People who collect 78 rpm shellac records want to play them at home on a machine that needs no electricity. They want a tabletop gramophone that stands in a living room as furniture, is wound by hand and can be lifted onto its table by one person. One winding must last a full record side. The user changes the steel needle often, so the needle must be easy to reach. The loudness must be adjustable by hand during play and stay as set. The mechanism should not be heard over a quiet passage.

It is a premium product, made by a small workshop. Buyers pay for real wood and good metalwork, but the yearly number cannot carry costly tooling. Rooms are dry in winter and damp in summer, and nothing may jam or gape because of it.

| Need | Target or limit |
|---|---|
| Volume | 200 a year |
| Records | 254 and 305 mm across, centre hole 7.3 mm |
| Recorded grooves | radius 50 to 147 mm |
| Needles | standard steel, 1.4 x 16 mm, near 60° to the record |
| Speed | 78 rpm, adjustable by at least 5 rpm each way |
| Playing time per winding | at least 4 minutes |
| Winding | at most 55 turns, at most 30 N at the hand |
| Load on the needle | 50 to 150 gf |
| Loudness control | at most 5 N |
| Space at rest, with everything that sticks out | 500 wide, 460 deep, 380 mm high |
| Mass | at most 9 kg |
| Air | indoor, 30 to 70 % relative humidity |

---

**What one record side costs in energy**

I take the needle's drag as 0.1 N. At the outermost groove, 147 mm out, that is 15 N mm on the turntable. Four minutes at 78 rpm are 312 turns, so a side takes 312 x 2π x 0.015 = 29 J before friction. A falling weight with the full 380 mm of height to drop would have to weigh 29 / (9.81 x 0.38) = 7.8 kg, nearly the whole mass allowance. A coiled spring it is.

I choose a bought ribbon, 32 x 0.6 mm and 4 m long, in a barrel of 81 mm bore on a 16 mm core. The ribbon fills about half the space between them, which gives about 16 turns. Fully wound it gives 3.6 N m. That is 6 x 3600 / (32 x 0.6²) = 1875 MPa in the ribbon, close to the strength of the hardest spring strip. Its maker has yet to confirm the grade and how many windings it lasts.

The barrel drives the turntable at 30 to 1, so four minutes use 10.4 turns. At 20 to 1 they would use 15.6 of the 16 and leave hardly any in reserve. I estimate 1.4 N m left after 4.5 minutes. That is 47 N mm at the spindle, or about 28 after friction, against the needle's 15.

**One mesh from barrel to record**

The barrel lies on its side, and its brass main wheel of 150 teeth drives a five-start worm cut on the turntable spindle. Spur gears would need more shafts for the same ratio. A single-start worm of this 6 mm pitch diameter would have a lead angle near 6°, about the friction angle of greased metal, and could lock. Five starts give 30°.

Winding goes through 16 and 48 teeth, so a full wind is 48 turns. The hand force is 3.6 / 3 / 0.07 = 17 N on a 70 mm crank, or about 20 N with friction. A pawl on an 18-tooth ratchet holds the arbor.

One ratchet tooth is 20° of the arbor, so with the pawl alone a crank let go would kick back up to 60° and could strike the hand. A one-way roller clutch therefore holds the winding shaft wherever the crank is let go, and the pawl is the second catch. The spring puts 3.6 / 3 = 1.2 N m on the clutch, which is rated for about 3. It has its own bearings and sits in a steel housing pressed into the right cheek. Its rollers run on the shaft itself, which is hardened and ground there.

The surplus torque must go somewhere. After friction the spring gives about 72 N mm when full and 28 at the end, so the surplus falls from 57 to 13. An air vane's drag goes with the square of speed, so its speed would have to halve during the side. I use a friction governor at twelve times the spindle's speed, 936 rpm. Three brass weights bow leaf springs and draw a disc up against a leather pad. A lever on the top board moves the pad and so sets the speed.

**Horn below, motor above**

An open horn over the record would have only about 155 mm of height left. I fold the horn into the cabinet, under the motor. The inside is 155 mm high. The horn's neck takes 43 mm and its 3 mm roof, and the motor reaches 106 mm below the top board. The main wheel reaches up into an opening in the top board, under a cover plate.

The sound passage widens from 19 mm in the gooseneck to 27 mm in the arm's post, 29 and 36 mm in a cast elbow, and then to a mouth the full 268 mm between the walls. Two doors at the mouth set the loudness. A valve in the narrow passage would be one more joint to seal.

The spindle stands 180 mm from the tonearm's post. A 305 mm record then clears the post by 180 - 152.5 - 21 = 6.5 mm. The platter is 254 mm; a 305 mm one would have 1.44 times the disc area and weight, and large records can overhang.

**Wood that moves**

Between 30 and 70 % humidity oak changes by about 7 points of moisture, and quarter-sawn oak moves some 0.18 % a point. A solid top 324 mm wide would move 4 mm. So the top, walls and floor are oak-faced plywood, and the top has mitred lippings of solid oak.

The doors are solid, since their rounded heels would show the plies. Their grain runs level, so the width stays put and 1 mm between them is enough. The 147 mm height can move 1.9 mm, and the upper pivots leave 2 mm. A small spring under each upper pin gives the friction that holds the door. These pins sit on straps screwed to the side walls, so the top lifts off without disturbing the doors.

**Arm and soundbox**

A gooseneck swings the soundbox about 178°, from the record over the top to a rest where the needle points up for changing. A plain hinged arm would leave the needle facing down. The needle's point sweeps 207 mm from the post, so it reaches every radius from 27 mm outward. The elbow's angle keeps the soundbox within about 15° of the groove.

In the soundbox the needle's point is 22 mm from the bar's pivot and the mica's centre 35.5 mm, so the mica moves 1.6 times as far as the point. The mica is 55 mm across and 0.15 mm thick, between rubber rings. The soundbox comes off by a quarter turn.

**Making 200 a year**

No piece should need a die of its own. Rails, lippings and slats are moulded strip; panels are routed or sawn. The motor frame is two 4 mm laser-cut plates, two 10 mm cheeks and a pillar, all of aluminium, where a cast frame would need a pattern and as much machining. Dowels set the bearings in line. Each cheek's rear top dowel stands in a slot of the top plate, because two reamed holes would not always match the cheek's spacing.

Spindle, arbor and shafts are turned from steel, and wheels are turned and hobbed. Platter and barrel are spun, and the aluminium platter is bonded to its turned hub. The tapered arm is sand-cast brass and the horn elbow sand-cast aluminium, both cored, since bent tube cannot widen; the gooseneck is bent tube. I buy the mainspring, ball bearings, roller clutch, bronze bushes, mica, rubber rings, screws and needles.

**Putting it together**

The plinth is glued round the floor and the carcass is screwed on from below. Then come doors and straps. The motor is built on the bench and hung under the top board on three screws, tight on sleeves, with rubber squeezed 15 % above and below the board. The top goes on as one unit. The crank screws in through a loose escutcheon, which is tightened once the crank has centred it. Turntable, tonearm and soundbox follow.

**Check against the brief**

- Records: met; a 7.2 mm spindle tip for the 7.3 mm hole, and 6.5 mm to the post.
- Grooves: met, from 27 mm outward.
- Needles: met; a 1.7 mm chuck, and about 63° to the record.
- Speed: to be tested; I estimate 71 to 84 rpm.
- Playing time: to be tested; I estimate 4.5 minutes with torque in reserve.
- Winding: met, 48 turns and about 20 N.
- Needle load: to be tested; I estimate 93 gf.
- Loudness control: met; with 12 N on the upper pivot, 14 N on the lower and a friction of 0.3, the knob needs at most 26 x 0.3 x 5.5 / 116 = 0.4 N of the 5 N allowed. Whether the doors stay put against a loud record is to be tested.
- Space at rest: met, 437 x 414 x 335 mm. In use the needle passes 387 mm up as it swings over, and a door opened square stands about 105 mm in front of the plinth.
- Mass: to be tested; the pieces add up to about 8.86 kg. The platter with its hub, and the motor frame's plates and pillar, are aluminium for this: in steel they would weigh 1.31 kg instead of 0.45, and the machine 8.86 + 1.31 - 0.45 = 9.72 kg. A lighter spring and barrel would save some more, but out of the torque reserve, and I keep the reserve. Wood can vary by more than the 0.14 kg to spare, so the first machine must be weighed. Before that the main wheel should get a recess 2 mm deep between hub and screws, which saves about 0.1 kg and costs no torque. A lighter platter steadies the speed less, so the pitch has to be tested with it.
- Humidity: not shown at the doors. The 0.1 mm left above them doesn't cover the tolerances of door and carcass, so the doors must be made 1 mm lower. Whether the mitres of plinth and top stay closed is to be tested.
- Quiet running: to be tested.
- Volume: the processes suit 200 a year. Cost: not costed.

One more weak spot is mine. The tonearm has no stop to its swing, so the user must guide it. That stays open until a stop between the arm's sleeve and its base is drawn.

design.py (build123d, millimetres) builds the pieces and their assembly, and ends with product, the parts list, where each made piece names the folder of its shop programs. Its other words: bodies: what moves as one, the first standing still; joins: how the copies of a body hold; joints: a tree, each at 0 in the pose drawn; after: joints that move first; holds_by: the pair that keeps a setting, or hand, or load; stops: copies that meet at the end of a range; couples: gears, screws, belts and cables; followers: pushed along until they touch; springs: their two ends; order: each copy with the way it comes from, and how far; show: about six seconds of the product at work; comes_out: pulls right out; bends: pressed aside as the other moves; yearly: how many are made in a year; spec: the ratings, loads, sizes and flows of such a product; turn: leaves its place by turning. Part 1 of 3:

FILE: design.py
"""Tabletop wind-up gramophone: oak cabinet with an inside horn, governed spring motor, gooseneck tonearm."""
from collections import namedtuple
from functools import cache
from math import acos, asin, atan, atan2, cos, degrees, hypot, pi, radians, sin, tan

from build123d import *


# Cabinet
BODY_W, INSIDE_H, WALL = 292, 155, 12
BODY_D = 356  # over the doors
FOOT_D, FOOT_H, FOOT_IN = 20, 4, 13
PLINTH_H, PLINTH_OUT, RAIL_W, LEDGE = 22, 29, 42, 6
FLOOR_T, TOP_T, TOP_OUT = 9, 15, 16
LIP_W, TONGUE_L, TONGUE_T = 14, 4, 5  # the top's moulded edge is solid oak, on a tongue of the veneered panel
HOUSING, WOOD_FIT = 4, 0.2  # depth and play of the housings in the side walls
WALL_SCREW_Y, BACK_SCREW_X, TOP_SCREW_Y = 120, 80, 95
Z_FLOOR = FOOT_H + PLINTH_H
Z_UNDER = Z_FLOOR + INSIDE_H
Z_TOP = Z_UNDER + TOP_T
PLINTH_W, PLINTH_D = BODY_W + 2 * PLINTH_OUT, BODY_D + 2 * PLINTH_OUT
TOP_W, TOP_D = BODY_W + 2 * TOP_OUT, BODY_D + 2 * TOP_OUT
INNER_X, WALL_X, BACK_Y = BODY_W / 2 - WALL, (BODY_W - WALL) / 2, (BODY_D - WALL) / 2
SPAN = 2 * (INNER_X + HOUSING)

# Doors
DOOR_W, DOOR_H, DOOR_T, DOOR_GAP, AJAR = 145.5, 147, 12, 1.5, 3.5  # the oak has room to swell under the top pivot's strap
PIVOT_IN, PIVOT_W, PIVOT_T, SOCKET_FLANGE_T = DOOR_T / 2, 11, 2, 1
PLATE_SCREWS, STRAP_SCREWS = (14, 28), (40, 54)  # a plate on the floor and a strap on the side wall carry each door's pins, so the top lifts off alone
PIVOT_D, PIVOT_L, SOCKET_D = 4, 14, 6
DOOR_WIRE, DOOR_SPRING_D, DOOR_COILS, DOOR_FREE, DOOR_FITTED = 0.6, 3.8, 16, 21, 16  # 12 N on the top pin give friction, however the oak swells
KNOB_D, KNOB_H, KNOB_IN = 12.5, 11, 23
BEAD_W, QUIRK = 4, 1
PIVOT_X, PIVOT_Y = BODY_W / 2 - PIVOT_IN, (DOOR_T - BODY_D) / 2
WALL_FRONT = DOOR_T + DOOR_GAP - BODY_D / 2
Z_DOOR = Z_FLOOR + PIVOT_T + SOCKET_FLANGE_T
KNOB_X = DOOR_W - PIVOT_IN - KNOB_IN
DOOR_SEAT = Z_UNDER - PIVOT_T - PIVOT_L - DOOR_FITTED - Z_DOOR
DOOR_OPEN = 90 + 2 * degrees(atan((DOOR_T / 2 + DOOR_GAP) / PIVOT_IN))  # the doors fold right back, so a knock while playing only swings them

# Horn
HORN_H, ROOF_T, ROOF_R, ROOF_RISE, ROOF_KNEE_Y, ROOF_SLOPE = 43, 3, 40, 70, -114, 95
THROAT_Y, THROAT_H, THROAT_Z = 98, 60, 23.5
SPLAY, SPLAY_T, SPLAY_X = 32, 6, 20
HEAD_W, HEAD_H, HEAD_R = 24, 16, 3
SLAT_W, SLAT_T, SLAT_TILT, SLAT_Y, SLAT_PITCH, SLATS = 24, 6, 35, -149, 33, 3
DUCT_IN, DUCT_OUT, DUCT_WALL, DUCT_R = 29, 36, 4, 36
DUCT_FLANGE_W, DUCT_FLANGE_H, DUCT_FLANGE_T, DUCT_SCREW_X = 80, 46, 5, 32
GASKET_T, GASKET_GAP = 5, 3.5
DUCT_H = INSIDE_H - GASKET_GAP - THROAT_Z

# Turntable; the spindle's tip fits the 7.3 mm hole of a 78 rpm record (IEC 60098)
SPINDLE_Y, TIP_D, Z_TIP = -37, 7.2, 231
PLATTER_D, PLATTER_H, PLATTER_T, PLATTER_R, Z_PLATTER = 254, 14, 1.2, 3, 222  # the rim has a fine knurl
FELT_D, FELT_T = 245, 1.5
HUB_D, HUB_H, HUB_FLANGE, HUB_SPIGOT, SLOT_W, SLOT_H = 16, 19, 68, 12, 3.2, 4.5
Z_HUB = Z_PLATTER - PLATTER_T - HUB_H
DRIVE_PIN_L, Z_DRIVE_PIN = 14, Z_HUB + SLOT_H - 1.5  # the pin passes the neck bearing's seat and the holes above it

# Motor, placed from the spindle's axis
# A full wind is 16 barrel turns, or 48 of the crank, and 3.6 N m. At 78 rpm, 1.4 N m are left after 4.5 minutes: 28 N mm at the turntable, where the needle takes 15.
# The mainspring is packed with graphite grease; worm, main wheel and barrel bearings take molybdenum grease; the governor and its pad take light oil. The winding clutch keeps its maker's grease, since molybdenum could make it slip, and the winding gears close beside it take plain lithium grease.
RUN = 0.03  # a shaft's clearance
TIGHT_IN_STEEL, TIGHT_IN_ALUMINIUM = 0.01, 0.02  # the hole of a pressed ISO 2338 m6 pin is reamed so much under size
PLATE_T, FRAME_H, CHEEK_T, MOTOR_PLATE_T = 4, 90, 10, 1.5
MOUNT_SLEEVE_D, MOUNT_SLEEVE_L, RUBBER_D, RUBBER_T, RUBBER_SPIGOT = 8, 25, 18, 5, 12  # the screws are tight on sleeves, which squeeze the rubber over and under the board by 15 %
MOUNT_GAP = (MOUNT_SLEEVE_L - TOP_T - MOTOR_PLATE_T) / 2
Z_DECK = Z_UNDER - MOUNT_GAP - PLATE_T
Z_BED = Z_DECK - FRAME_H
Gear = namedtuple("Gear", "module teeth shift backlash helix", defaults=[0])
MAIN = Gear(0.6, 150, 0, 0.08, -30)
WINDING_WHEEL, WINDING_PINION = Gear(1.25, 48, -0.3, 0.1), Gear(1.25, 16, 0.3, 0.1)
GOVERNOR_WHEEL, GOVERNOR_PINION = Gear(0.5, 156, -0.4, 0.05), Gear(0.5, 13, 0.4, 0.05)
STARTS, WORM_L, WORM_RELIEF, WORM_NECK, WORM_PLAY = 5, 12, 8, 4.4, 0.1  # a lead angle of 30 degrees; left hand, so the turntable runs clockwise
WORM_D = STARTS * MAIN.module / sin(radians(-MAIN.helix))
WORM_LEAD = STARTS * pi * MAIN.module / cos(radians(MAIN.helix))
WORM_FLANK = atan(tan(radians(20)) / cos(radians(MAIN.helix)))
SPINDLE_D, SPINDLE_FOOT, WHEEL_SEAT, SPINDLE_COLLAR, CENTRE_D = 8, 5, 7, 9.5, 3
BEARING_D, BEARING_W, BEARING_FLANGE, BEARING_SPLIT = 16, 5, 18, 11.5  # flanged ball bearings F688ZZ at the neck and F625ZZ at the foot
Z_SPINDLE = Z_BED - PLATE_T
ARBOR_Y, Z_ARBOR = (MAIN.module * MAIN.teeth / cos(radians(MAIN.helix)) + WORM_D) / 2, Z_DECK - 32
ARBOR_D, ARBOR_CORE, SQUARE = 10, 16, 7
MAIN_T, MAIN_HUB_D, MAIN_HUB_L = 6, 18, 9
BARREL_D, BARREL_DEPTH, BARREL_T, BARREL_R, BARREL_FLANGE, BARREL_PCD, BARREL_SCREWS = 81, 36, 1.5, 3, 102, 96, 6
SPRING_T, SPRING_W, SPRING_HALF_TURNS, HOOK_X = 0.6, 32, 49, (MAIN_T + BARREL_DEPTH) / 2
HOOK_SHANK, HOOK_L, HOOK_NECK, HOOK_HEAD, HOOK_STEP = 4, 10, 5, 7.5, 0.8
LEFT_CHEEK_X, RIGHT_CHEEK_X, BARREL_WASHER_T = -25.2, 46, 2
CHEEK_FRONT, CHEEK_FOOT, CHEEK_BACK = 5, 40, 86
CHEEK_TOP_SCREWS, CHEEK_FOOT_SCREWS = (33, 68), (48, 78)
DOWEL_D, DOWEL_L, CHEEK_TOP_DOWELS, CHEEK_FOOT_DOWELS = 3, 10, (44, 80), (63,)  # they keep the bearings in line
DOWEL_SLOT_W, DOWEL_SLOT_L = DOWEL_D + RUN, 4  # the top plate takes each cheek's front dowel in a reamed hole and its rear one in a slot along the cheek
WINDING_GAP, WINDING_ANGLE = WINDING_WHEEL.module * (WINDING_WHEEL.teeth + WINDING_PINION.teeth) / 2, 30
CRANK_Y, Z_CRANK = ARBOR_Y - WINDING_GAP * cos(radians(WINDING_ANGLE)), Z_ARBOR + WINDING_GAP * sin(radians(WINDING_ANGLE))
RATCHET_D, RATCHET_ROOT, RATCHET_TEETH, RATCHET_T, PAWL_BACK, PAWL_UP = 36, 30, 18, 5, 24, 19
RATCHET_X = RIGHT_CHEEK_X + CHEEK_T + 0.3
WINDING_HUB, WINDING_T, WINDING_SHAFT_D, WINDING_END = 6, 7, 12, 130
CRANK_IN, CRANK_RELIEF, CRANK_THREAD = 14, 4, 16
WINDING_X = RATCHET_X + RATCHET_T + WINDING_HUB
CLUTCH_D, CLUTCH_L, CLUTCH_SEAT, CLUTCH_RIM = 12, 22, 16, 20  # a roller clutch HFL0822, pressed in the way round that lets the crank wind
CLUTCH_X = WINDING_X - 1.1 - CLUTCH_L
CLIP_X, CLIP_GROOVE, WINDING_CLIP, SPEED_CLIP_D = CLUTCH_X - 1, 0.75, 6, 4  # grooves for DIN 6799 clips
MOUNTS = [(-50, 25), (55, -40), (68, 60)]
PAWL_STUD_D, PAWL_STUD_HEAD = 6, 9
PILLAR_W, PILLAR_X = 10, -2
SHOULDER_D, SHOULDER_L, SHOULDER_THREAD = 5, 6, 8

# Governor: 936 rpm at 78 rpm, where the weights lift the disc 1.9 mm; the pad sets 71 to 84 rpm, and the collar trims that. 30 N mm more at the turntable add 1 rpm
GOVERNOR_GAP, GOVERNOR_ANGLE = GOVERNOR_WHEEL.module * (GOVERNOR_WHEEL.teeth + GOVERNOR_PINION.teeth) / 2, -15.5 * 360 / GOVERNOR_WHEEL.teeth
GOVERNOR_X, GOVERNOR_Y = GOVERNOR_GAP * cos(radians(GOVERNOR_ANGLE)), GOVERNOR_GAP * sin(radians(GOVERNOR_ANGLE))
WHEEL_T, WHEEL_HUB_D, WHEEL_H, Z_WHEEL = 3, 14, 12, Z_BED + 2.5
GOVERNOR_D, GOVERNOR_PIVOT, PINION_H, Z_PINION, END_PLAY = 5, 3, 6, Z_BED + 2, 0.4
BALL_D, BALL_SEAT, THRUST_T, THRUST_SCREW_X = 2.5, 2.2, 1, 12  # the shaft stands on a ball, with its pinion clear of the bush
Z_BALL = Z_BED - PLATE_T + BALL_D / 2
GOVERNOR_FOOT = Z_BALL + BALL_D / 2**0.5 - BALL_SEAT / 2 - Z_PINION
HEX, DISC_D, DISC_TOP, DISC_T, SLEEVE_H, COLLAR_H = 12, 52, 6, 2, 17, 9
LEAF_T, LEAF_W, LEAF_END, LEAF_SLOPE, LEAF_MID, LEAF_BOW, LEAF_R, LEAF_HOLE_IN, LEAVES = 0.2, 5, 9, 20.5, 5, 5, 2, 4, 3
WEIGHT_D, WEIGHT_H, LEAF_HOLE, LEAF_SET = 22, 8, 2.2, 1  # a free leaf is so many degrees flatter, and holds the disc down
GOVERNOR_TOP = Z_DECK - 1.5 - END_PLAY - Z_PINION
LEAF_HALF = LEAF_MID / 2 + LEAF_SLOPE + LEAF_END
Z_SLEEVE = Z_PINION + PINION_H
Z_LEAF = Z_SLEEVE + SLEEVE_H + 0.5 + LEAF_HALF - LEAF_END
LEAF_SCREW = LEAF_HALF - LEAF_HOLE_IN
YOKE_Y, YOKE_T, Z_YOKE, YOKE_TOE, PAD_L, PAD_T, PAD_GAP = -42, 5, Z_BED + 24, 27, 6, 3, 1.4
Z_PAD = Z_SLEEVE + DISC_TOP + PAD_GAP
PILLAR_Y = YOKE_Y - (SHOULDER_L + PILLAR_W) / 2

# Speed control and brake, placed from the spindle's axis
SPEED_X, SPEED_Y, SPEED_D, SPEED_FLATS, CAM_THROW, CAM_PIN, CAM_H = -16, -45.4, 6, 4.5, 4.5, 5, 9
SCALE_R, SCALE_W, SCALE_T, SCALE_FROM, SCALE_ARC, TICKS = 85, 13, 1.5, 214, 46, 9
LEVER_T, LEVER_W, LEVER_L = 1.5, 6, 104
STOP_D, STOP_H = 6, 3  # collars under the scale's screws stop the lever
LEVER_STOP = degrees(asin((LEVER_W + STOP_D) / 2 / SCALE_R))
SPEED_SWING = SCALE_ARC - 2 * LEVER_STOP
CAM_ANGLE = 90 - SPEED_SWING / 2
Z_LEVER = Z_TOP + SCALE_T + 1.5
MOTOR_PLATE_D, SPINDLE_HOLE = 204, 18
BRAKE_X, BRAKE_Y, BRAKE_W, BRAKE_L, BRAKE_T = 71, -60, 14, 50, 2
SPOON_NECK, SPOON_BEND = 8, 2  # the spoon is bent up from the lever's edge instead of twisted
BRAKE_STOP, NUT_HOLE = (9, BRAKE_W / 2 + 2.8), 12
BRAKE_POST, BRAKE_FINGER = (35, 38), 12  # the pad meets the rim 24 degrees on from the pivot, where only a friction over 0.9 could wedge it
BRAKE_POST_D, BRAKE_POST_H, BRAKE_SPIGOT, BRAKE_PAD_D, BRAKE_PAD_H = 7, 10, 5, 10, 4
WAVE_GAP = (SHOULDER_L - BRAKE_T - 2) / 3  # three wave washers, with two plain ones between them, press on the lever
BRAKE_R, PAD_REACH = hypot(BRAKE_X, BRAKE_Y), (PLATTER_D - BRAKE_PAD_D) / 2 - PLATTER_T + 0.4  # the leather is squeezed against the inside of the rim
POST_R = hypot(*BRAKE_POST)
BRAKE_ON = degrees(atan2(-BRAKE_Y, BRAKE_X) + atan2(*BRAKE_POST[::-1]) - acos((PAD_REACH**2 - BRAKE_R**2 - POST_R**2) / (2 * BRAKE_R * POST_R)))
Z_PLATE = Z_TOP + MOTOR_PLATE_T

# Crank
ROD_D, CRANK_R, CRANK_BEND, CRANK_X, CRANK_TILT = 8, 70, 12, 195, 10
GRIP_L, GRIP_D, GRIP_RING, GRIP_NECK = 55, 24, 19, 14
GRIP_ROD, GRIP_WEB, GRIP_HEAD = 43, 5.5, 10
ESCUTCHEON_D, ESCUTCHEON_T, ESCUTCHEON_BOSS, ESCUTCHEON_SCREW = 36, 2.5, 12, 13
ESCUTCHEON_FLOAT = 1.5  # each way; it is the crank's outer bearing, and is screwed tight where the crank has centred it

# Tonearm; elbow and gooseneck keep the soundbox within 15 degrees of the groove, with 93 gf on the needle
POST_Y, SWING, PARKED = 143, 21, 4
BASE_D, BASE_H = 42, 42
BASE_FLANGE, BASE_FLANGE_T, BASE_SCREW_R, RACE_ID, RACE_OD, RACE_W, RACE_LOW = 64, 4, 27.5, 30, 37, 4, 5
POST_D, Z_ARM, ARM_FOOT, ARM_R, ARM_BEND, ARM_TAPER, NOSE_D = 34, 258, 8, 28, 102, 24, 28  # a casting with a bent tube soldered in
RACE_SPLIT, CIRCLIP_GROOVE, CIRCLIP_SLOT = 32.5, 28.6, 1.6  # bearings 6706 and a DIN 471 circlip
BASE_RING_ID, BASE_RING_CORD, BASE_RING_GAP = 44, 2, 1.6
POST_BORE, POST_SOCKET, TUBE_END, TUBE_SOCKET, SOCKET_L = 27, 30, 21.5, 21.6, 7  # the bent tubes' ends are cut round
TUBE_D, TUBE_WALL, ELBOW_R, ELBOW_BEND, ELBOW_LEAD, ELBOW_TAIL = 22, 1.5, 35, 112, 1, 6
ELBOW_ROLL = degrees(asin(tan(radians(ARM_BEND - 90)) / tan(radians(ELBOW_BEND))))  # brings the swivel's axis level
COLLAR_D, COLLAR_BAND, COLLAR_NOSE, COLLAR_L = 33, 14, 30, 25
SWIVEL_D, SWIVEL_PLAY, COLLAR_SEAT, FERRULE_SEAT = 25, 0.04, 5, 15.5
DOG_D, DOG_L, DOG_THREAD, SWIVEL_ARC, SWIVEL_CUTTER = 3.5, 3, 3.5, 200, 25
GOOSE_LEAD, GOOSE_R, GOOSE_BEND, GOOSE_TAIL = 31, 35, 138, 20
SWIVEL_SCREW_Z, FERRULE_START, FERRULE_END = (COLLAR_SEAT + COLLAR_BAND) / 2, COLLAR_SEAT + 0.2, COLLAR_L + 0.5

# Soundbox, placed from the mica; it takes a standard steel needle, 1.4 x 16
BOX_D, BOX_BACK, BOX_FACE, BOX_RIM, BOX_PANEL, BEZEL_T = 66, 7, 2.2, 6, 1.5, 4
NECK_D, NECK_L, NECK_SEAT, NECK_GAP = 32, 17, 4, 0.3  # two O-rings seal the neck and keep it off the tube
NECK_RING_ID, NECK_CORD, NECK_GROOVE_W, NECK_RINGS = 21, 1.5, 2, (-6, -14.5)
NECK_PIN_D, NECK_PIN_L, NECK_PIN_Z, BAYONET_W, BAYONET_TURN, BAYONET_CUTTER = 2.5, 6, -10.5, 2.7, 90, 20  # the needle's load turns the pin against the slot's end
MICA_D, MICA_T, RING_ID, RING_CORD, BEZEL_ID, BEZEL_PCD = 55, 0.15, 50, 2.5, 49, 61
BAR_T, BAR_PIVOT, CHUCK_END, CLAMP_R, LUG_W = 3, 35.5, 47.5, 44, 11
BLADE_T, BLADE_TO, BAR_FOOT_W, BAR_FOOT_H, BAR_NOTCH = 0.8, 32.6, 2.6, 2.4, 32  # the bar's arm is a thin, tapered blade
PIVOT_SEAT, PIVOT_SCREW_L = 1.2, 4  # two cone points hold the bar without play
NEEDLE_D, NEEDLE_L, NEEDLE_IN, NEEDLE_LEAN = 1.4, 16, 6, 28
CHUCK_BORE, CHUCK_MOUTH = 1.7, 2.4  # loud-tone needles of 1.6 go in too
BAR_Z = BOX_FACE + BEZEL_T / 2

UP, DOWN, LEFT, RIGHT, FRONT, BACK = (0, 0, 1), (0, 0, -1), (-1, 0, 0), (1, 0, 0), (0, -1, 0), (0, 1, 0)
ON = (Align.CENTER, Align.CENTER, Align.MIN)
UNDER = (Align.CENTER, Align.CENTER, Align.MAX)
PITCH = {1.6: 0.35, 2: 0.4, 2.5: 0.45, 3: 0.5, 4: 0.7, 5: 0.8, 8: 1.25}

# A drilled hole: depth at full diameter, countersink across, length of thread, reamed or not
Bore = namedtuple("Bore", "at along d depth sink thread reamed", defaults=[0, 0, False])


def polar(radius, angle):
    return radius * cos(radians(angle)), radius * sin(radians(angle))


def outline(*corners):
    """A face through corners (x, y), or (x, y, radius) where they are rounded."""
    face = Face(Wire.make_polygon([c[:2] for c in corners]))
    for x, y, radius in sorted((c for c in corners if len(c) == 3), key=lambda c: -c[2]):
        face = face.fillet_2d(radius, [face.vertices().sort_by_distance((x, y, 0))[0]])
    return face if face.normal_at().Z > 0 else -face


def section(*corners):
    """The half section of a round piece, from corners (radius, z)."""
    return Plane.XZ * outline(*corners)


def tap_drill(d):
    return {8: 6.8}.get(d, round(d - PITCH[d], 2))


def drill(bores):
    tools = []
    for b in bores:
        r = (tap_drill(b.d) if b.thread else b.d) / 2
        mouth = [(b.d / 2, (b.sink - b.d) / 2), (b.sink / 2, 0)] if b.sink else [(b.d / 2, 0)]
        thread = [(r, b.thread), (b.d / 2, b.thread)] if b.thread else []
        tools.append(Plane(b.at, z_dir=b.along) * Solid.revolve(section((0, 0), (0, b.depth + 0.6 * r), (r, b.depth), *thread, *mouth), 360, Axis.Z))
    add(tools, mode=Mode.SUBTRACT)


def tapped(at, along, d, length):
    return Bore(at, along, d, length + 3 * PITCH[d], thread=length)


def tip_radius(gear):
    return gear.module * (gear.teeth / 2 / cos(radians(gear.helix)) + 1 + gear.shift)


def teeth(gear):
    """Involute teeth of 20 degrees; one tooth lies on +x."""
    lean = cos(radians(gear.helix))
    pitch, pressure, tip = gear.module * gear.teeth / 2 / lean, atan(tan(radians(20)) / lean), tip_radius(gear)
    base, root = pitch * cos(pressure), tip - 2.25 * gear.module
    thick = (pi / 2 + 2 * gear.shift * tan(radians(20)) - gear.backlash / gear.module) / gear.teeth
    roll = lambda r: acos(min(base / r, 1))
    half = lambda r: degrees(thick + tan(pressure) - pressure - tan(roll(r)) + roll(r))
    edges, step = [], 360 / gear.teeth
    for a in (k * step for k in range(gear.teeth)):
        rise, fall = ([polar(r, a + side * half(r)) for r in (root, (root + tip) / 2, tip)] for side in (-1, 1))
        edges += [Edge.make_three_point_arc(*rise), Edge.make_line(rise[2], fall[2]), Edge.make_three_point_arc(*fall[::-1]), Edge.make_line(fall[0], polar(root, a + step - half(root)))]
    return Face(Wire(edges))


def twisted(face, length, angle):
    """A helical body with that face across its middle."""
    return Pos(0, 0, -length / 2) * Solid.extrude_linear_with_rotation(Rot(0, 0, -angle / 2) * face, (0, 0, 0), (0, 0, length), angle)


def bent(d, lead, radius, angle, tail, wall=0):
    """Rod or tube from the origin up z: a straight, a bend toward +x, a straight."""
    with BuildPart() as tube:
        with BuildSketch() as ring:
            Circle(d / 2)
            if wall:
                Circle(d / 2 - wall, mode=Mode.SUBTRACT)
        extrude(amount=lead)
        revolve(Pos(0, 0, lead) * ring.face(), Axis((radius, 0, lead), BACK), angle)
        extrude(after_bend(lead, radius, angle) * ring.face(), tail)
    return tube.part


def after_bend(lead, radius, angle):
    return Pos(radius, 0, lead) * Rot(0, angle, 0) * Pos(-radius, 0, 0)


def band(corners, radius, thickness):
    """The edge view of bent sheet: its middle runs through the corners; radius is the inside one."""
    with BuildLine() as middle:
        FilletPolyline(*corners, radius=radius + thickness / 2)
    side = middle.wire().offset_2d(thickness / 2, side=Side.RIGHT, closed=False)
    other = middle.wire().offset_2d(thickness / 2, side=Side.LEFT, closed=False)
    ends = [Edge.make_line(*(w.vertices().sort_by_distance((*c, 0))[0] for w in (side, other))) for c in (corners[0], corners[-1])]
    return Face(Wire([*side.edges(), *other.edges(), *ends]))


# ---------------------------------------------------------------- Cabinet
def rail_profile():
    rebate, seat = PLINTH_OUT - LEDGE, PLINTH_H - FLOOR_T
    return outline((0, 0, 3), (RAIL_W, 0), (RAIL_W, seat), (rebate, seat), (rebate, 20.5), (21, 20.5), (13, 17, 20), (1, 15.5, 3.5), (1, 9, 2.4), (3.5, 9), (3.5, 8), (0, 8, 3))


def mitred(profile, length, bores=()):
    with BuildPart() as rail:
        extrude(Plane.YZ * profile, length / 2, both=True)
        extrude(outline((-length / 2, 0), (length / 2, 0), (0, length / 2)), PLINTH_H, mode=Mode.INTERSECT)
        if bores:
            drill(bores)
    return rail.part

END_RAIL_BORES, SIDE_RAIL_BORES = ([Bore((s * x, PLINTH_OUT + WALL / 2, 0), UP, 3.8, PLINTH_H - FLOOR_T, 7) for s in (-1, 1)] for x in (BACK_SCREW_X, WALL_SCREW_Y))


def make_end_rail():
    return mitred(rail_profile(), PLINTH_W, END_RAIL_BORES)


def make_side_rail():
    return mitred(rail_profile(), PLINTH_D, SIDE_RAIL_BORES)


WALL_SCREWS = [(s * WALL_X, t * WALL_SCREW_Y) for s in (-1, 1) for t in (-1, 1)] + [(s * BACK_SCREW_X, BACK_Y) for s in (-1, 1)]
TOP_SCREWS = [(s * WALL_X, t * TOP_SCREW_Y) for s in (-1, 1) for t in (-1, 1)]

RAIL_SCREWS = [(s * BACK_SCREW_X, -BACK_Y) for s in (-1, 1)]
FLOOR_BORES = [*[Bore((x, y, 0), UP, 3.8, FLOOR_T) for x, y in WALL_SCREWS], *[Bore((x, y, 0), UP, 2.5, 6.5) for x, y in RAIL_SCREWS],
               *[Bore((s * (PIVOT_X - x), PIVOT_Y, 0), UP, 1.8, FLOOR_T) for s in (-1, 1) for x in PLATE_SCREWS]]


def make_floor():
    with BuildPart() as floor:
        Box(BODY_W + 2 * LEDGE, BODY_D + 2 * LEDGE, FLOOR_T, align=ON)
        drill(FLOOR_BORES)
    return floor.part


ROOF_PATH = [(THROAT_Y - WALL, HORN_H + ROOF_T / 2), (ROOF_KNEE_Y, HORN_H + ROOF_T / 2), (ROOF_KNEE_Y - polar(ROOF_SLOPE, ROOF_RISE)[0], HORN_H + ROOF_T / 2 + polar(ROOF_SLOPE, ROOF_RISE)[1])]
HEAD_Y, HEAD_Z = DOOR_T + HEAD_W / 2 - BODY_D / 2, INSIDE_H - PIVOT_T - HEAD_H / 2
SLAT_Z = [k * SLAT_PITCH for k in range(1, SLATS + 1)]


def wall_housings():
    """What is routed into a side wall's inner face, in (y, z); the open ones run out past its edges."""
    with BuildLine() as roof:
        FilletPolyline(*ROOF_PATH, radius=ROOF_R + ROOF_T / 2)
    slot = lambda y0, y1, z0, z1: outline(*[(y, z, HEAD_R) for y, z in ((y0, z0), (y1, z0), (y1, z1), (y0, z1))])
    with BuildSketch() as slat:
        SlotOverall(SLAT_W + WOOD_FIT, SLAT_T + WOOD_FIT, rotation=SLAT_TILT)
    return {"back rebate": [slot(BODY_D / 2 - WALL, BODY_D / 2 + 2, -4, INSIDE_H + 4)],
            "throat board housing": [slot(THROAT_Y - WALL - WOOD_FIT / 2, THROAT_Y + WOOD_FIT / 2, -4, THROAT_H + HEAD_R)],
            "head rail housing": [slot(WALL_FRONT - 4, HEAD_Y + HEAD_W / 2 + WOOD_FIT, HEAD_Z - HEAD_H / 2 - WOOD_FIT, INSIDE_H + 4)],
            "slat housings": [Pos(SLAT_Y, z) * slat.face() for z in SLAT_Z],
            "roof groove": [Face(roof.wire().offset_2d((ROOF_T + WOOD_FIT) / 2))]}


def wall_bores(side):
    pilots = [Bore((side * WALL / 2, t * WALL_SCREW_Y, 0), UP, 2.5, 20) for t in (-1, 1)] + [Bore((side * WALL / 2, t * TOP_SCREW_Y, INSIDE_H), DOWN, 2.5, 21) for t in (-1, 1)]
    pilots += [Bore((side * WALL / 2, PIVOT_Y + y, INSIDE_H - PIVOT_T), DOWN, 1.8, 15) for y in STRAP_SCREWS]
    y, z = SPINDLE_Y + CRANK_Y, Z_CRANK - Z_FLOOR
    crank = [Bore((WALL, y, z), LEFT, ESCUTCHEON_BOSS + 2 * ESCUTCHEON_FLOAT, WALL)] + [Bore((WALL, y + t * ESCUTCHEON_SCREW, z), LEFT, 2, WALL) for t in (-1, 1)]
    return pilots + crank * (side > 0)


def make_wall(side):
    end, seat = PIVOT_Y + STRAP_SCREWS[-1] + PIVOT_W / 2 + 2, INSIDE_H - PIVOT_T  # the top edge is notched for the pivot strap
    with BuildPart() as wall:
        extrude(Plane.YZ * outline((WALL_FRONT, 0), (BODY_D / 2, 0), (BODY_D / 2, INSIDE_H), (end + 4, INSIDE_H), (end, seat, 5), (WALL_FRONT, seat)), WALL, dir=(side, 0, 0))
        for faces in wall_housings().values():
            extrude([Plane.YZ * f for f in faces], HOUSING, dir=(side, 0, 0), mode=Mode.SUBTRACT)
        drill(wall_bores(side))
    return wall.part


def make_left_wall():
    return make_wall(-1)


def make_right_wall():
    return make_wall(1)


BACK_BORES = [Bore((s * BACK_SCREW_X, 0, 0), UP, 2.5, 20) for s in (-1, 1)]


def make_back_wall():
    with BuildPart() as wall:
        Box(SPAN, WALL, INSIDE_H, align=ON)
        drill(BACK_BORES)
    return wall.part


def make_head_rail():
    """It stands a little before the side walls, and stops the doors when they are shut."""
    with BuildPart() as rail:
        with BuildSketch(Plane.YZ):
            RectangleRounded(HEAD_W, HEAD_H, HEAD_R)
        extrude(amount=SPAN / 2, both=True)
    return rail.part


def make_slat():
    with BuildPart() as slat:
        with BuildSketch(Plane.YZ):
            SlotOverall(SLAT_W, SLAT_T)
        extrude(amount=SPAN / 2, both=True)
    return slat.part


def lip_profile():
    """The top's moulded edge, in (distance from the edge, z)."""
    floor, low, high = LIP_W - TONGUE_L - WOOD_FIT, (TOP_T - TONGUE_T - WOOD_FIT) / 2, (TOP_T + TONGUE_T + WOOD_FIT) / 2
    return outline((0, 0), (LIP_W, 0), (LIP_W, low), (floor, low), (floor, high), (LIP_W, high), (LIP_W, TOP_T), (8.5, TOP_T, 4), (4.5, 8, 5), (0, 6.5, 2.5))


def make_end_lipping():
    return mitred(lip_profile(), TOP_W)


def make_side_lipping():
    return mitred(lip_profile(), TOP_D)


def wheel_opening():
    y = SPINDLE_Y + ARBOR_Y
    return outline((-8, y - 38, 5), (45, y - 38, 20), (45, y + 38, 20), (-8, y + 38, 5))


MOTOR = Pos(0, SPINDLE_Y)
SPEED = MOTOR * Pos(SPEED_X, SPEED_Y)
BRAKE = MOTOR * Pos(BRAKE_X, BRAKE_Y)
BASE_SCREWS = [polar(BASE_SCREW_R, a) for a in (110, 230, 350)]
SCALE_SCREWS = [polar(SCALE_R, SCALE_FROM + a) for a in (0, SCALE_ARC)]
TOP_HOLES = {(0, SPINDLE_Y): SPINDLE_HOLE, (0, POST_Y): DUCT_IN, (BRAKE_X, SPINDLE_Y + BRAKE_Y): NUT_HOLE, **{(x, SPINDLE_Y + y): RUBBER_SPIGOT for x, y in MOUNTS}}


def spot(place, x=0, y=0, z=0):
    return tuple((place * Pos(x, y, z)).position)


TOP_BORES = [*[Bore((x, y, TOP_T), DOWN, 3.8, TOP_T, 7) for x, y in TOP_SCREWS],
             *[Bore(spot(SPEED, x, y, TOP_T), DOWN, 2, 10) for x, y in SCALE_SCREWS],
             *[Bore((x, POST_Y + y, TOP_T), DOWN, 2, 13) for x, y in BASE_SCREWS],
             Bore(spot(BRAKE, *BRAKE_STOP, TOP_T), DOWN, 2, 9), Bore(spot(SPEED, z=TOP_T), DOWN, SPEED_D + 2, TOP_T)]
PANEL_W, PANEL_D = TOP_W - 2 * LIP_W, TOP_D - 2 * LIP_W


def make_top_board():
    with BuildPart() as top:
        Box(PANEL_W, PANEL_D, TOP_T, align=ON)
        with Locations((0, 0, TOP_T / 2)):
            Box(PANEL_W + 2 * TONGUE_L, PANEL_D + 2 * TONGUE_L, TONGUE_T)
        extrude(wheel_opening(), TOP_T, mode=Mode.SUBTRACT)
        for place, d in TOP_HOLES.items():
            with Locations(place):
                Hole(d / 2)
        drill(TOP_BORES)
    return top.part


def door_bores(side):
    sockets = [Bore((0, 0, z), way, SOCKET_D, PIVOT_L + 1) for z, way in ((0, UP), (DOOR_H, DOWN))]
    return [*sockets, Bore((0, 0, DOOR_H), DOWN, PIVOT_D, DOOR_H - DOOR_SEAT - 0.05), Bore((-side * KNOB_X, DOOR_T / 2, DOOR_H / 2), FRONT, 3.4, DOOR_T, 6.7)]


def make_door(side):
    """Built round its pivots; the heel there is half round, to swing past the wall."""
    edge, front = side * (PIVOT_IN - DOOR_W), -DOOR_T / 2
    bead = [(edge, front + QUIRK), (edge + QUIRK, front), (edge + BEAD_W - QUIRK, front), (edge + BEAD_W, front + QUIRK), (edge + BEAD_W + QUIRK, front)]
    with BuildPart() as door:
        with BuildSketch():
            add(outline((0, front), (0, -front), (edge, -front), *(bead if side > 0 else [(edge, front)])))
            Circle(DOOR_T / 2)
        extrude(amount=DOOR_H)
        drill(door_bores(side))
    return door.part


def make_left_door():
    return make_door(-1)


def make_right_door():
    return make_door(1)


def knob_section():
    return section((0, 0), (3.5, 0), (3.5, 5.5, 1.5), (KNOB_D / 2, 7, 0.8), (KNOB_D / 2, 9.3, 1.2), (3, KNOB_H, 9), (0, KNOB_H))


KNOB_BORE = tapped((0, 0, 0), UP, 3, 5.5)


def make_knob():
    with BuildPart() as knob:
        revolve(knob_section(), Axis.Z)
        drill([KNOB_BORE])
    return knob.part


def pivot_blank(screws):
    with BuildSketch() as blank:
        with Locations((screws[-1] / 2, 0)):
            SlotCenterToCenter(screws[-1], PIVOT_W)
    return blank.face()


def pivot_bores(screws, face):
    """The pin's hole, and the screw holes, sunk in the face at that height."""
    return [Bore((0, 0, 0), UP, PIVOT_D, PIVOT_T, reamed=True), *[Bore((x, 0, face), DOWN if face else UP, 2.7, PIVOT_T, 5) for x in screws]]


PLATE_BORES, STRAP_BORES = pivot_bores(PLATE_SCREWS, PIVOT_T), pivot_bores(STRAP_SCREWS, 0)


def make_pivot_plate():
    with BuildPart() as plate:
        extrude(pivot_blank(PLATE_SCREWS), PIVOT_T)
        drill(PLATE_BORES)
    return plate.part


def make_pivot_strap():
    with BuildPart() as strap:
        extrude(pivot_blank(STRAP_SCREWS), PIVOT_T)
        drill(STRAP_BORES)
    return strap.part


def make_pivot_pin():
    with BuildPart() as pin:
        Cylinder(PIVOT_D / 2 - 0.04, PIVOT_T + PIVOT_L, align=ON)
        fillet(pin.edges().sort_by(Axis.Z)[-1], 0.4)
    return pin.part


def make_pivot_socket():
    with BuildPart() as socket:
        Cylinder(PIVOT_W / 2, SOCKET_FLANGE_T, align=UNDER)
        Cylinder(SOCKET_D / 2 - 0.03, PIVOT_L, align=ON)
        chamfer(socket.edges().sort_by(Axis.Z)[-1], 0.3)
        Hole(PIVOT_D / 2)
    return socket.part


def make_door_spring():
    return make_ring(DOOR_SPRING_D, DOOR_SPRING_D - 2 * DOOR_WIRE, DOOR_FITTED)


# ---------------------------------------------------------------- Horn
THROAT_BORES = [Bore((s * DUCT_SCREW_X, 0, THROAT_Z), FRONT, 2.5, WALL) for s in (-1, 1)]


def make_throat_board():
    with BuildPart() as board:
        Box(SPAN, WALL, THROAT_H, align=(Align.CENTER, Align.MAX, Align.MIN))
        with Locations(Plane.XZ * Pos(0, THROAT_Z)):
            Hole(DUCT_OUT / 2)
        drill(THROAT_BORES)
    return board.part


SPLAY_L = (INNER_X - SPLAY_X - SPLAY_T / 2 / cos(radians(SPLAY))) / sin(radians(SPLAY))


def make_horn_cheek():
    """Mitred to meet the throat board and a side wall."""
    rear, front = SPLAY_T / 2 * tan(radians(SPLAY)), SPLAY_T / 2 / tan(radians(SPLAY))
    with BuildPart() as cheek:
        extrude(outline((-rear, -SPLAY_T / 2), (SPLAY_L + front, -SPLAY_T / 2), (SPLAY_L - front, SPLAY_T / 2), (rear, SPLAY_T / 2)), HORN_H / 2, both=True)
    return cheek.part


def make_horn_roof():
    with BuildPart() as roof:
        extrude(Plane.YZ * band(ROOF_PATH, ROOF_R, ROOF_T), SPAN / 2, both=True)
    return roof.part


def duct(mouth, bend_d, end_d, lead, radius, angle, taper):
    """A solid trunk from the origin up z: a straight, a bend toward +x, and a taper."""
    with BuildPart() as trunk:
        with Locations((0, 0, mouth)):
            Cylinder(bend_d / 2, lead - mouth, align=ON)
        revolve(Pos(0, 0, lead) * Face(Wire.make_circle(bend_d / 2)), Axis((radius, 0, lead), BACK), angle)
        with Locations(after_bend(lead, radius, angle)):
            Cone(bend_d / 2, end_d / 2, taper, align=ON)
    return trunk.part


DUCT_PATH = (POST_Y - THROAT_Y - DUCT_R, DUCT_R, 90, DUCT_H - DUCT_R)
DUCT_BORES = [Bore((0, s * DUCT_SCREW_X, DUCT_FLANGE_T + 0.5), DOWN, 3.8, DUCT_FLANGE_T + 0.5, 8) for s in (-1, 1)]


def horn_elbow_body():
    """The elbow without its passage; the flange's back slopes for draft."""
    neck, rim = DUCT_OUT / 2 + DUCT_WALL, DUCT_FLANGE_W / 2 + 1
    with BuildPart() as body:
        revolve(section((0, 0), (rim, 0), (rim, DUCT_FLANGE_T - 0.7), (neck + 2.5, DUCT_FLANGE_T + 0.4, 3), (neck - 0.5, DUCT_PATH[0] - 0.5), (0, DUCT_PATH[0] - 0.5)), Axis.Z)
        with BuildSketch():
            Ellipse(DUCT_FLANGE_H / 2, DUCT_FLANGE_W / 2)
        extrude(amount=DUCT_R, mode=Mode.INTERSECT)
        add(duct(0, 2 * neck, DUCT_IN + 2 * DUCT_WALL, *DUCT_PATH))
    return body.part


def make_horn_elbow():
    with BuildPart() as elbow:
        add(horn_elbow_body())
        add(duct(0, DUCT_OUT, DUCT_IN, *DUCT_PATH), mode=Mode.SUBTRACT)
        drill(DUCT_BORES)
    return elbow.part


@cache
def make_ring(outer, inner, thickness):
    with BuildPart() as ring:
        Cylinder(outer / 2, thickness, align=ON)
        Hole(inner / 2)
    return ring.part


def make_elbow_gasket():
    return make_ring(DUCT_IN + 2 * DUCT_WALL + 2, DUCT_IN, GASKET_T)


# ---------------------------------------------------------------- Motor frame
def on_cheeks(rows):
    return [(x + CHEEK_T / 2, y) for x in (LEFT_CHEEK_X, RIGHT_CHEEK_X) for y in rows]


def frame_screws(rows):
    return on_cheeks(rows) + [(PILLAR_X, PILLAR_Y)]


def seat(x, y, d, depth=PLATE_T):
    return Bore((x, y, depth), DOWN, d, depth, reamed=True)


TOP_PLATE_BORES = [seat(0, 0, BEARING_D), seat(GOVERNOR_X, GOVERNOR_Y, 6), seat(SPEED_X, SPEED_Y, SPEED_D), *[seat(x, y, DOWEL_D) for x, y in on_cheeks(CHEEK_TOP_DOWELS[:1])],
                   *[tapped((x, y, PLATE_T), DOWN, 4, PLATE_T) for x, y in MOUNTS]]
BOTTOM_PLATE_BORES = [seat(0, 0, BEARING_D), seat(GOVERNOR_X, GOVERNOR_Y, 6), *[seat(x, y, DOWEL_D) for x, y in on_cheeks(CHEEK_FOOT_DOWELS)],
                      *[tapped((GOVERNOR_X + s * THRUST_SCREW_X, GOVERNOR_Y, PLATE_T), DOWN, 3, PLATE_T) for s in (-1, 1)]]


def top_plate_blank():
    with BuildSketch() as blank:
        add(outline((-27, -60, 8), (30, -60, 20), (66, -49, 8), (66, -30, 10), (59, -10, 20), (59, 42, 6), (78, 50, 8), (78, 70, 8), (45, 106, 15), (-27, 106, 12), (-27, 50, 10), (-60, 35, 8), (-60, 15, 8), (-27, 0, 10)))
        add(outline((-8, 12, 4), (44, 12, 4), (44, 88, 4), (10, 88, 4), (10, 99, 4), (-8, 99, 4)), mode=Mode.SUBTRACT)  # window for the barrel
        with Locations(*frame_screws(CHEEK_TOP_SCREWS)):
            Circle(2.25, mode=Mode.SUBTRACT)
    return blank.face()


def dowel_slots():
    with BuildSketch() as slots:
        with Locations(*on_cheeks(CHEEK_TOP_DOWELS[1:])):
            SlotOverall(DOWEL_SLOT_L, DOWEL_SLOT_W, rotation=90)
    return slots.faces()


def make_top_plate():
    with BuildPart() as plate:
        extrude(top_plate_blank(), PLATE_T)
        drill(TOP_PLATE_BORES)
        extrude(dowel_slots(), PLATE_T, mode=Mode.SUBTRACT)
    return plate.part


def bottom_plate_blank():
    with BuildSketch() as blank:
        add(outline((-12, -60, 6), (58, -34, 10), (58, CHEEK_BACK, 6), (-27, CHEEK_BACK, 6), (-27, 0, 30)))
        add(outline((-12, 16, 8), (43, 16, 8), (43, 76, 8), (-12, 76, 8)), mode=Mode.SUBTRACT)
        with Locations(*frame_screws(CHEEK_FOOT_SCREWS)):
            Circle(2.25, mode=Mode.SUBTRACT)
    return blank.face()


def make_bottom_plate():
    with BuildPart() as plate:
        extrude(bottom_plate_blank(), PLATE_T)
        drill(BOTTOM_PLATE_BORES)
    return plate.part


CHEEK_BORES = [seat(ARBOR_Y, Z_ARBOR - Z_BED, 16, CHEEK_T), seat(CRANK_Y, Z_CRANK - Z_BED, CLUTCH_SEAT, CHEEK_T), seat(ARBOR_Y + PAWL_BACK, Z_ARBOR + PAWL_UP - Z_BED, PAWL_STUD_D, CHEEK_T),
               *[Bore((y, z, CHEEK_T / 2), way, DOWEL_D - TIGHT_IN_ALUMINIUM, DOWEL_L - PLATE_T + 1, reamed=True) for z, way, rows in ((FRAME_H, FRONT, CHEEK_TOP_DOWELS), (0, BACK, CHEEK_FOOT_DOWELS)) for y in rows],
               *[tapped((y, FRAME_H, CHEEK_T / 2), FRONT, 4, 10) for y in CHEEK_TOP_SCREWS], *[tapped((y, 0, CHEEK_T / 2), BACK, 4, 10) for y in CHEEK_FOOT_SCREWS]]


def cheek_blank(stock=0):
    return outline((CHEEK_FOOT, -stock), (CHEEK_BACK, -stock), (CHEEK_BACK, FRAME_H + stock), (CHEEK_FRONT, FRAME_H + stock), (CHEEK_FRONT, FRAME_H - 22, 8), (CHEEK_FOOT, 35, 20))


def make_motor_cheek():
    with BuildPart() as cheek:
        extrude(cheek_blank(), CHEEK_T)
        drill(CHEEK_BORES)
    return cheek.part


PILLAR_BORES = [tapped((0, 0, 0), UP, 4, 10), tapped((0, 0, FRAME_H), DOWN, 4, 10), tapped((0, PILLAR_W / 2, Z_YOKE - Z_BED), FRONT, 4, PILLAR_W)]


def make_pillar():
    with BuildPart() as pillar:
        Box(PILLAR_W, PILLAR_W, FRAME_H, align=ON)
        drill(PILLAR_BORES)
    return pillar.part


def make_thrust_plate():
    """Hard strip under the governor's ball."""
    with BuildPart() as plate:
        with BuildSketch():
            SlotCenterToCenter(2 * THRUST_SCREW_X, 12)
            with GridLocations(2 * THRUST_SCREW_X, 0, 2, 1):
                Circle(1.7, mode=Mode.SUBTRACT)
        extrude(amount=THRUST_T)
    return plate.part


# ---------------------------------------------------------------- Barrel and winding gear; z runs to the right from the main wheel's middle
ARBOR_END = WINDING_X + WINDING_T - 0.3
HOOK_BORE = Bore((0, ARBOR_CORE / 2, HOOK_X), FRONT, HOOK_SHANK, ARBOR_CORE, reamed=True)
ARBOR_BORE = tapped((0, 0, ARBOR_END), DOWN, 4, 10)

def arbor_section():
    r, core, start, stop = (ARBOR_D - RUN) / 2, ARBOR_CORE / 2, MAIN_T / 2 + 0.25, MAIN_T / 2 + BARREL_DEPTH - 0.25
    return section((0, LEFT_CHEEK_X + 2), (r, LEFT_CHEEK_X + 2, 0.6), (r, start), (core, start), (core, stop), (r, stop), (r, ARBOR_END), (0, ARBOR_END))

def make_arbor():
    with BuildPart() as arbor:
        revolve(arbor_section(), Axis.Z)
        with BuildSketch(Plane.XY.offset(RATCHET_X)):
            Circle(ARBOR_D)
            Rectangle(SQUARE - 0.05, SQUARE - 0.05, mode=Mode.SUBTRACT)
        extrude(amount=ARBOR_END, mode=Mode.SUBTRACT)
        drill([HOOK_BORE, ARBOR_BORE])
    return arbor.part


def make_hook_stud():
    """Pressed into the arbor; the mainspring's keyhole goes over its thin head."""
    shank, neck, head = HOOK_SHANK / 2 + 0.013, HOOK_NECK / 2, HOOK_HEAD / 2
    with BuildPart() as stud:
        revolve(section((0, -HOOK_L), (shank, -HOOK_L, 0.5), (shank, 0), (neck, 0), (neck, HOOK_STEP), (head, HOOK_STEP), (head, 2 * HOOK_STEP), (0, 2 * HOOK_STEP)), Axis.Z)
    return stud.part


BARREL_HOLES = [polar(BARREL_PCD / 2, 360 * k / BARREL_SCREWS) for k in range(BARREL_SCREWS)]
MAIN_BORES = [tapped((x, y, MAIN_T / 2), DOWN, 2.5, MAIN_T) for x, y in BARREL_HOLES]


def wheel_section(gear, bore, hub_d, hub_end, start, stop):
    """A wheel's blank: the rim from start to stop, and a hub from start to hub_end."""
    return section((bore / 2, hub_end), (hub_d / 2, hub_end), (hub_d / 2, start), (tip_radius(gear), start), (tip_radius(gear), stop), (bore / 2, stop))


def make_main_wheel():
    twist = degrees(MAIN_T * sin(radians(MAIN.helix)) / (MAIN.module * MAIN.teeth / 2))
    with BuildPart() as wheel:
        add(twisted(teeth(MAIN), MAIN_T, twist))
        with Locations((0, 0, -MAIN_T / 2)):
            Cylinder(MAIN_HUB_D / 2, MAIN_HUB_L, align=UNDER)
        drill([Bore((0, 0, MAIN_T / 2), DOWN, ARBOR_D, MAIN_T + MAIN_HUB_L), *MAIN_BORES])
    return wheel.part


BARREL_BOTTOM = MAIN_T / 2 + BARREL_DEPTH
BARREL_BORES = [Bore((0, 0, BARREL_BOTTOM + BARREL_T), DOWN, ARBOR_D, BARREL_T, reamed=True), Bore((0, BARREL_D / 2 + BARREL_T, HOOK_X), FRONT, 3.1, BARREL_T + 1),
                *[Bore((x, y, MAIN_T / 2 + BARREL_T), DOWN, 2.7, BARREL_T) for x, y in BARREL_HOLES]]


def make_barrel():
    wall, rim, floor = (BARREL_D + BARREL_T) / 2, (MAIN_T + BARREL_T) / 2, BARREL_BOTTOM + BARREL_T / 2
    with BuildPart() as barrel:
        revolve(Plane.XZ * band([(0, floor), (wall, floor), (wall, rim), (BARREL_FLANGE / 2, rim)], BARREL_R, BARREL_T), Axis.Z)
        drill(BARREL_BORES)
    return barrel.part


def make_mainspring():
    """Half wound, with a keyhole for the arbor's hook and an eye for the barrel's rivet."""
    first, last = (ARBOR_CORE + SPRING_T) / 2, (BARREL_D - SPRING_T) / 2
    radii = [first, first, *(first + 3.5 + (last - first - 6.7) * k / (SPRING_HALF_TURNS - 1) for k in range(SPRING_HALF_TURNS)), last, last]
    with BuildPart() as spring:
        with BuildSketch(Plane.XY.offset(HOOK_X)):
            with BuildLine():
                for off in (-SPRING_T / 2, SPRING_T / 2):
                    for k, (a, b) in enumerate(zip(radii, radii[1:])):
                        way = (-1) ** k  # it runs out against the way of winding
                        ThreePointArc((-way * (a + off), 0), (way * (b - a) / 2, way * ((a + b) / 2 + off)), (way * (b + off), 0))
                for x in (-first, (-1) ** len(radii) * last):
                    Line((x - SPRING_T / 2, 0), (x + SPRING_T / 2, 0))
            make_face()
        extrude(amount=SPRING_W / 2, both=True)
        for radius, angle, d in ((last, 270, 3.1), (first, 90, HOOK_NECK + 0.1), (first, 45, HOOK_HEAD + 0.5)):
            with Locations(Plane((*polar(radius, angle), HOOK_X), z_dir=(*polar(1, angle), 0))):
                Cylinder(d / 2, 3, mode=Mode.SUBTRACT)
        revolve(Rot(0, 0, 45) * Plane.XZ.location * Pos(first, HOOK_X) * Face.make_rect(3, HOOK_NECK + 0.06), Axis.Z, 45, mode=Mode.SUBTRACT)
    return spring.part


def make_ratchet():
    step = 360 / RATCHET_TEETH
    with BuildPart() as ratchet:
        with BuildSketch():
            Polygon(*[polar(d / 2, 180 + k * step) for k in range(RATCHET_TEETH) for d in (RATCHET_ROOT, RATCHET_D)], align=None)
            Rectangle(SQUARE + 0.2, SQUARE + 0.2, mode=Mode.SUBTRACT)
        extrude(amount=RATCHET_T)
    return ratchet.part


def pawl_blank():
    """Its weight lays the tip in the ratchet, and the tooth's push draws it in."""
    x, y = 0.1 - PAWL_BACK, RATCHET_ROOT / 2 + 0.05 - PAWL_UP
    return outline((x, y), (x + 9, y + 4.2, 6), (-7, -1, 4), (-3, -5.5, 4), (5.5, -5.5, 5), (5.5, 5.5, 5), (x + 1, 5.5, 4))


PAWL_BORES = [Bore((0, 0, RATCHET_T), DOWN, PAWL_STUD_D + 0.2, RATCHET_T)]


def make_pawl():
    with BuildPart() as pawl:
        extrude(pawl_blank(), RATCHET_T)
        drill(PAWL_BORES)
    return pawl.part


def make_pawl_stud():
    """Pressed right through the cheek, so that no thread carries the spring."""
    r, neck = PAWL_STUD_D / 2 + 0.014, RATCHET_T + 1
    with BuildPart() as stud:
        revolve(section((0, -CHEEK_T), (r, -CHEEK_T, 0.6), (r, neck), (PAWL_STUD_HEAD / 2, neck), (PAWL_STUD_HEAD / 2, neck + 2), (0, neck + 2)), Axis.Z)
    return stud.part


def make_winding_wheel():
    with BuildPart() as wheel:
        extrude(teeth(WINDING_WHEEL), WINDING_T)
        Cylinder(MAIN_HUB_D / 2, WINDING_HUB, align=UNDER)
        Box(SQUARE, SQUARE, 4 * WINDING_T, mode=Mode.SUBTRACT)
    return wheel.part


PINION_FROM, PINION_TO = WINDING_X - 1, WINDING_X + WINDING_T + 1
CRANK_SEAT = WINDING_END - CRANK_IN


def winding_shaft_section(pinion):
    r, body = (ROD_D - 0.005) / 2, WINDING_SHAFT_D / 2  # the clutch's rollers run on this journal, hardened and ground to h6
    return section((0, CLIP_X - 1.2), (r, CLIP_X - 1.2, 0.4), (r, CLIP_X), (WINDING_CLIP / 2, CLIP_X), (WINDING_CLIP / 2, CLIP_X + CLIP_GROOVE), (r, CLIP_X + CLIP_GROOVE), (r, PINION_FROM),
                   (pinion, PINION_FROM), (pinion, PINION_TO), (body, PINION_TO), (body, WINDING_END, 0.5), (0, WINDING_END))


def make_winding_shaft():
    """The crank screws in until its end sits on the flat floor of the hole, behind a relief."""
    with BuildPart() as shaft:
        revolve(winding_shaft_section(WINDING_SHAFT_D / 2 + 1), Axis.Z)
        extrude(Pos(0, 0, PINION_FROM) * teeth(WINDING_PINION), PINION_TO - PINION_FROM)
        with Locations((0, 0, CRANK_SEAT)):
            Cylinder(ROD_D / 2, CRANK_IN, align=ON, mode=Mode.SUBTRACT)
            Cylinder(ROD_D / 2 + 0.15, CRANK_RELIEF, align=ON, mode=Mode.SUBTRACT)
    return shaft.part


def make_clutch_housing():
    """Pressed into the right cheek, and then reamed for the clutch."""
    bore, spigot, rim, end = CLUTCH_D / 2, CLUTCH_SEAT / 2 + 0.014, CLUTCH_RIM / 2, CLUTCH_X + CLUTCH_L - RIGHT_CHEEK_X - CHEEK_T
    with BuildPart() as housing:
        revolve(section((bore, end - CLUTCH_L), (spigot, end - CLUTCH_L, 0.6), (spigot, 0), (rim, 0), (rim, end, 0.5), (bore, end)), Axis.Z)
    return housing.part


CRANK_LEAD = CRANK_X - CRANK_BEND - CRANK_SEAT
GRIP_BORE = tapped((CRANK_R, 0, CRANK_LEAD + 2 * CRANK_BEND + GRIP_ROD), DOWN, 4, SHOULDER_THREAD + 2)


def make_crank():
    """The end at the origin is threaded M8."""
    half = CRANK_R / 2 - CRANK_BEND
    with BuildPart() as crank:
        add(bent(ROD_D, CRANK_LEAD, CRANK_BEND, 90, half))
        with Locations(Pos(GRIP_BORE.at) * Rot(0, 180, 0)):
            add(bent(ROD_D, GRIP_ROD, CRANK_BEND, 90, half))
        drill([GRIP_BORE])
    return crank.part


def make_grip():
    bore, web, head = ROD_D / 2 + 0.25, GRIP_ROD + 0.1, GRIP_HEAD / 2
    with BuildPart() as grip:
        revolve(section((bore, 0), (GRIP_RING / 2, 0, 2.5), (GRIP_RING / 2, 7, 2), (GRIP_NECK / 2 - 0.8, 9, 2), (GRIP_D / 2 + 1.1, 40, 40), (9.5, GRIP_L, 4.5), (head, GRIP_L),
                        (head, web + GRIP_WEB), (2.75, web + GRIP_WEB), (2.75, web), (bore, web)), Axis.Z)
    return grip.part


ESCUTCHEON_BORES = [Bore((0, s * ESCUTCHEON_SCREW, ESCUTCHEON_T), DOWN, 2.9 + 2 * ESCUTCHEON_FLOAT, ESCUTCHEON_T) for s in (-1, 1)]


def escutcheon_section():
    bore, boss = ROD_D / 2 + 0.4, ESCUTCHEON_BOSS / 2
    return section((bore, 1 - WALL), (boss, 1 - WALL, 0.5), (boss, 0), (ESCUTCHEON_D / 2, 0), (ESCUTCHEON_D / 2, ESCUTCHEON_T, 1), (boss, ESCUTCHEON_T, 1), (boss, 6, 1), (bore, 6))


def make_escutcheon():
    with BuildPart() as plate:
        revolve(escutcheon_section(), Axis.Z)
        drill(ESCUTCHEON_BORES)
    return plate.part


# ---------------------------------------------------------------- Spindle and governor
WORM_FROM, WORM_TO = Z_ARBOR - WORM_L / 2, Z_ARBOR + WORM_L / 2
WORM_TIP, WORM_ROOT = WORM_D / 2 + MAIN.module, WORM_D / 2 - 1.25 * MAIN.module
SPINDLE_SHOULDERS = Z_SPINDLE + BEARING_W, Z_DECK + PLATE_T - BEARING_W - END_PLAY
DRIVE_PIN_BORE = Bore((SPINDLE_D / 2, 0, Z_DRIVE_PIN), LEFT, 3 - TIGHT_IN_STEEL, SPINDLE_D, reamed=True)
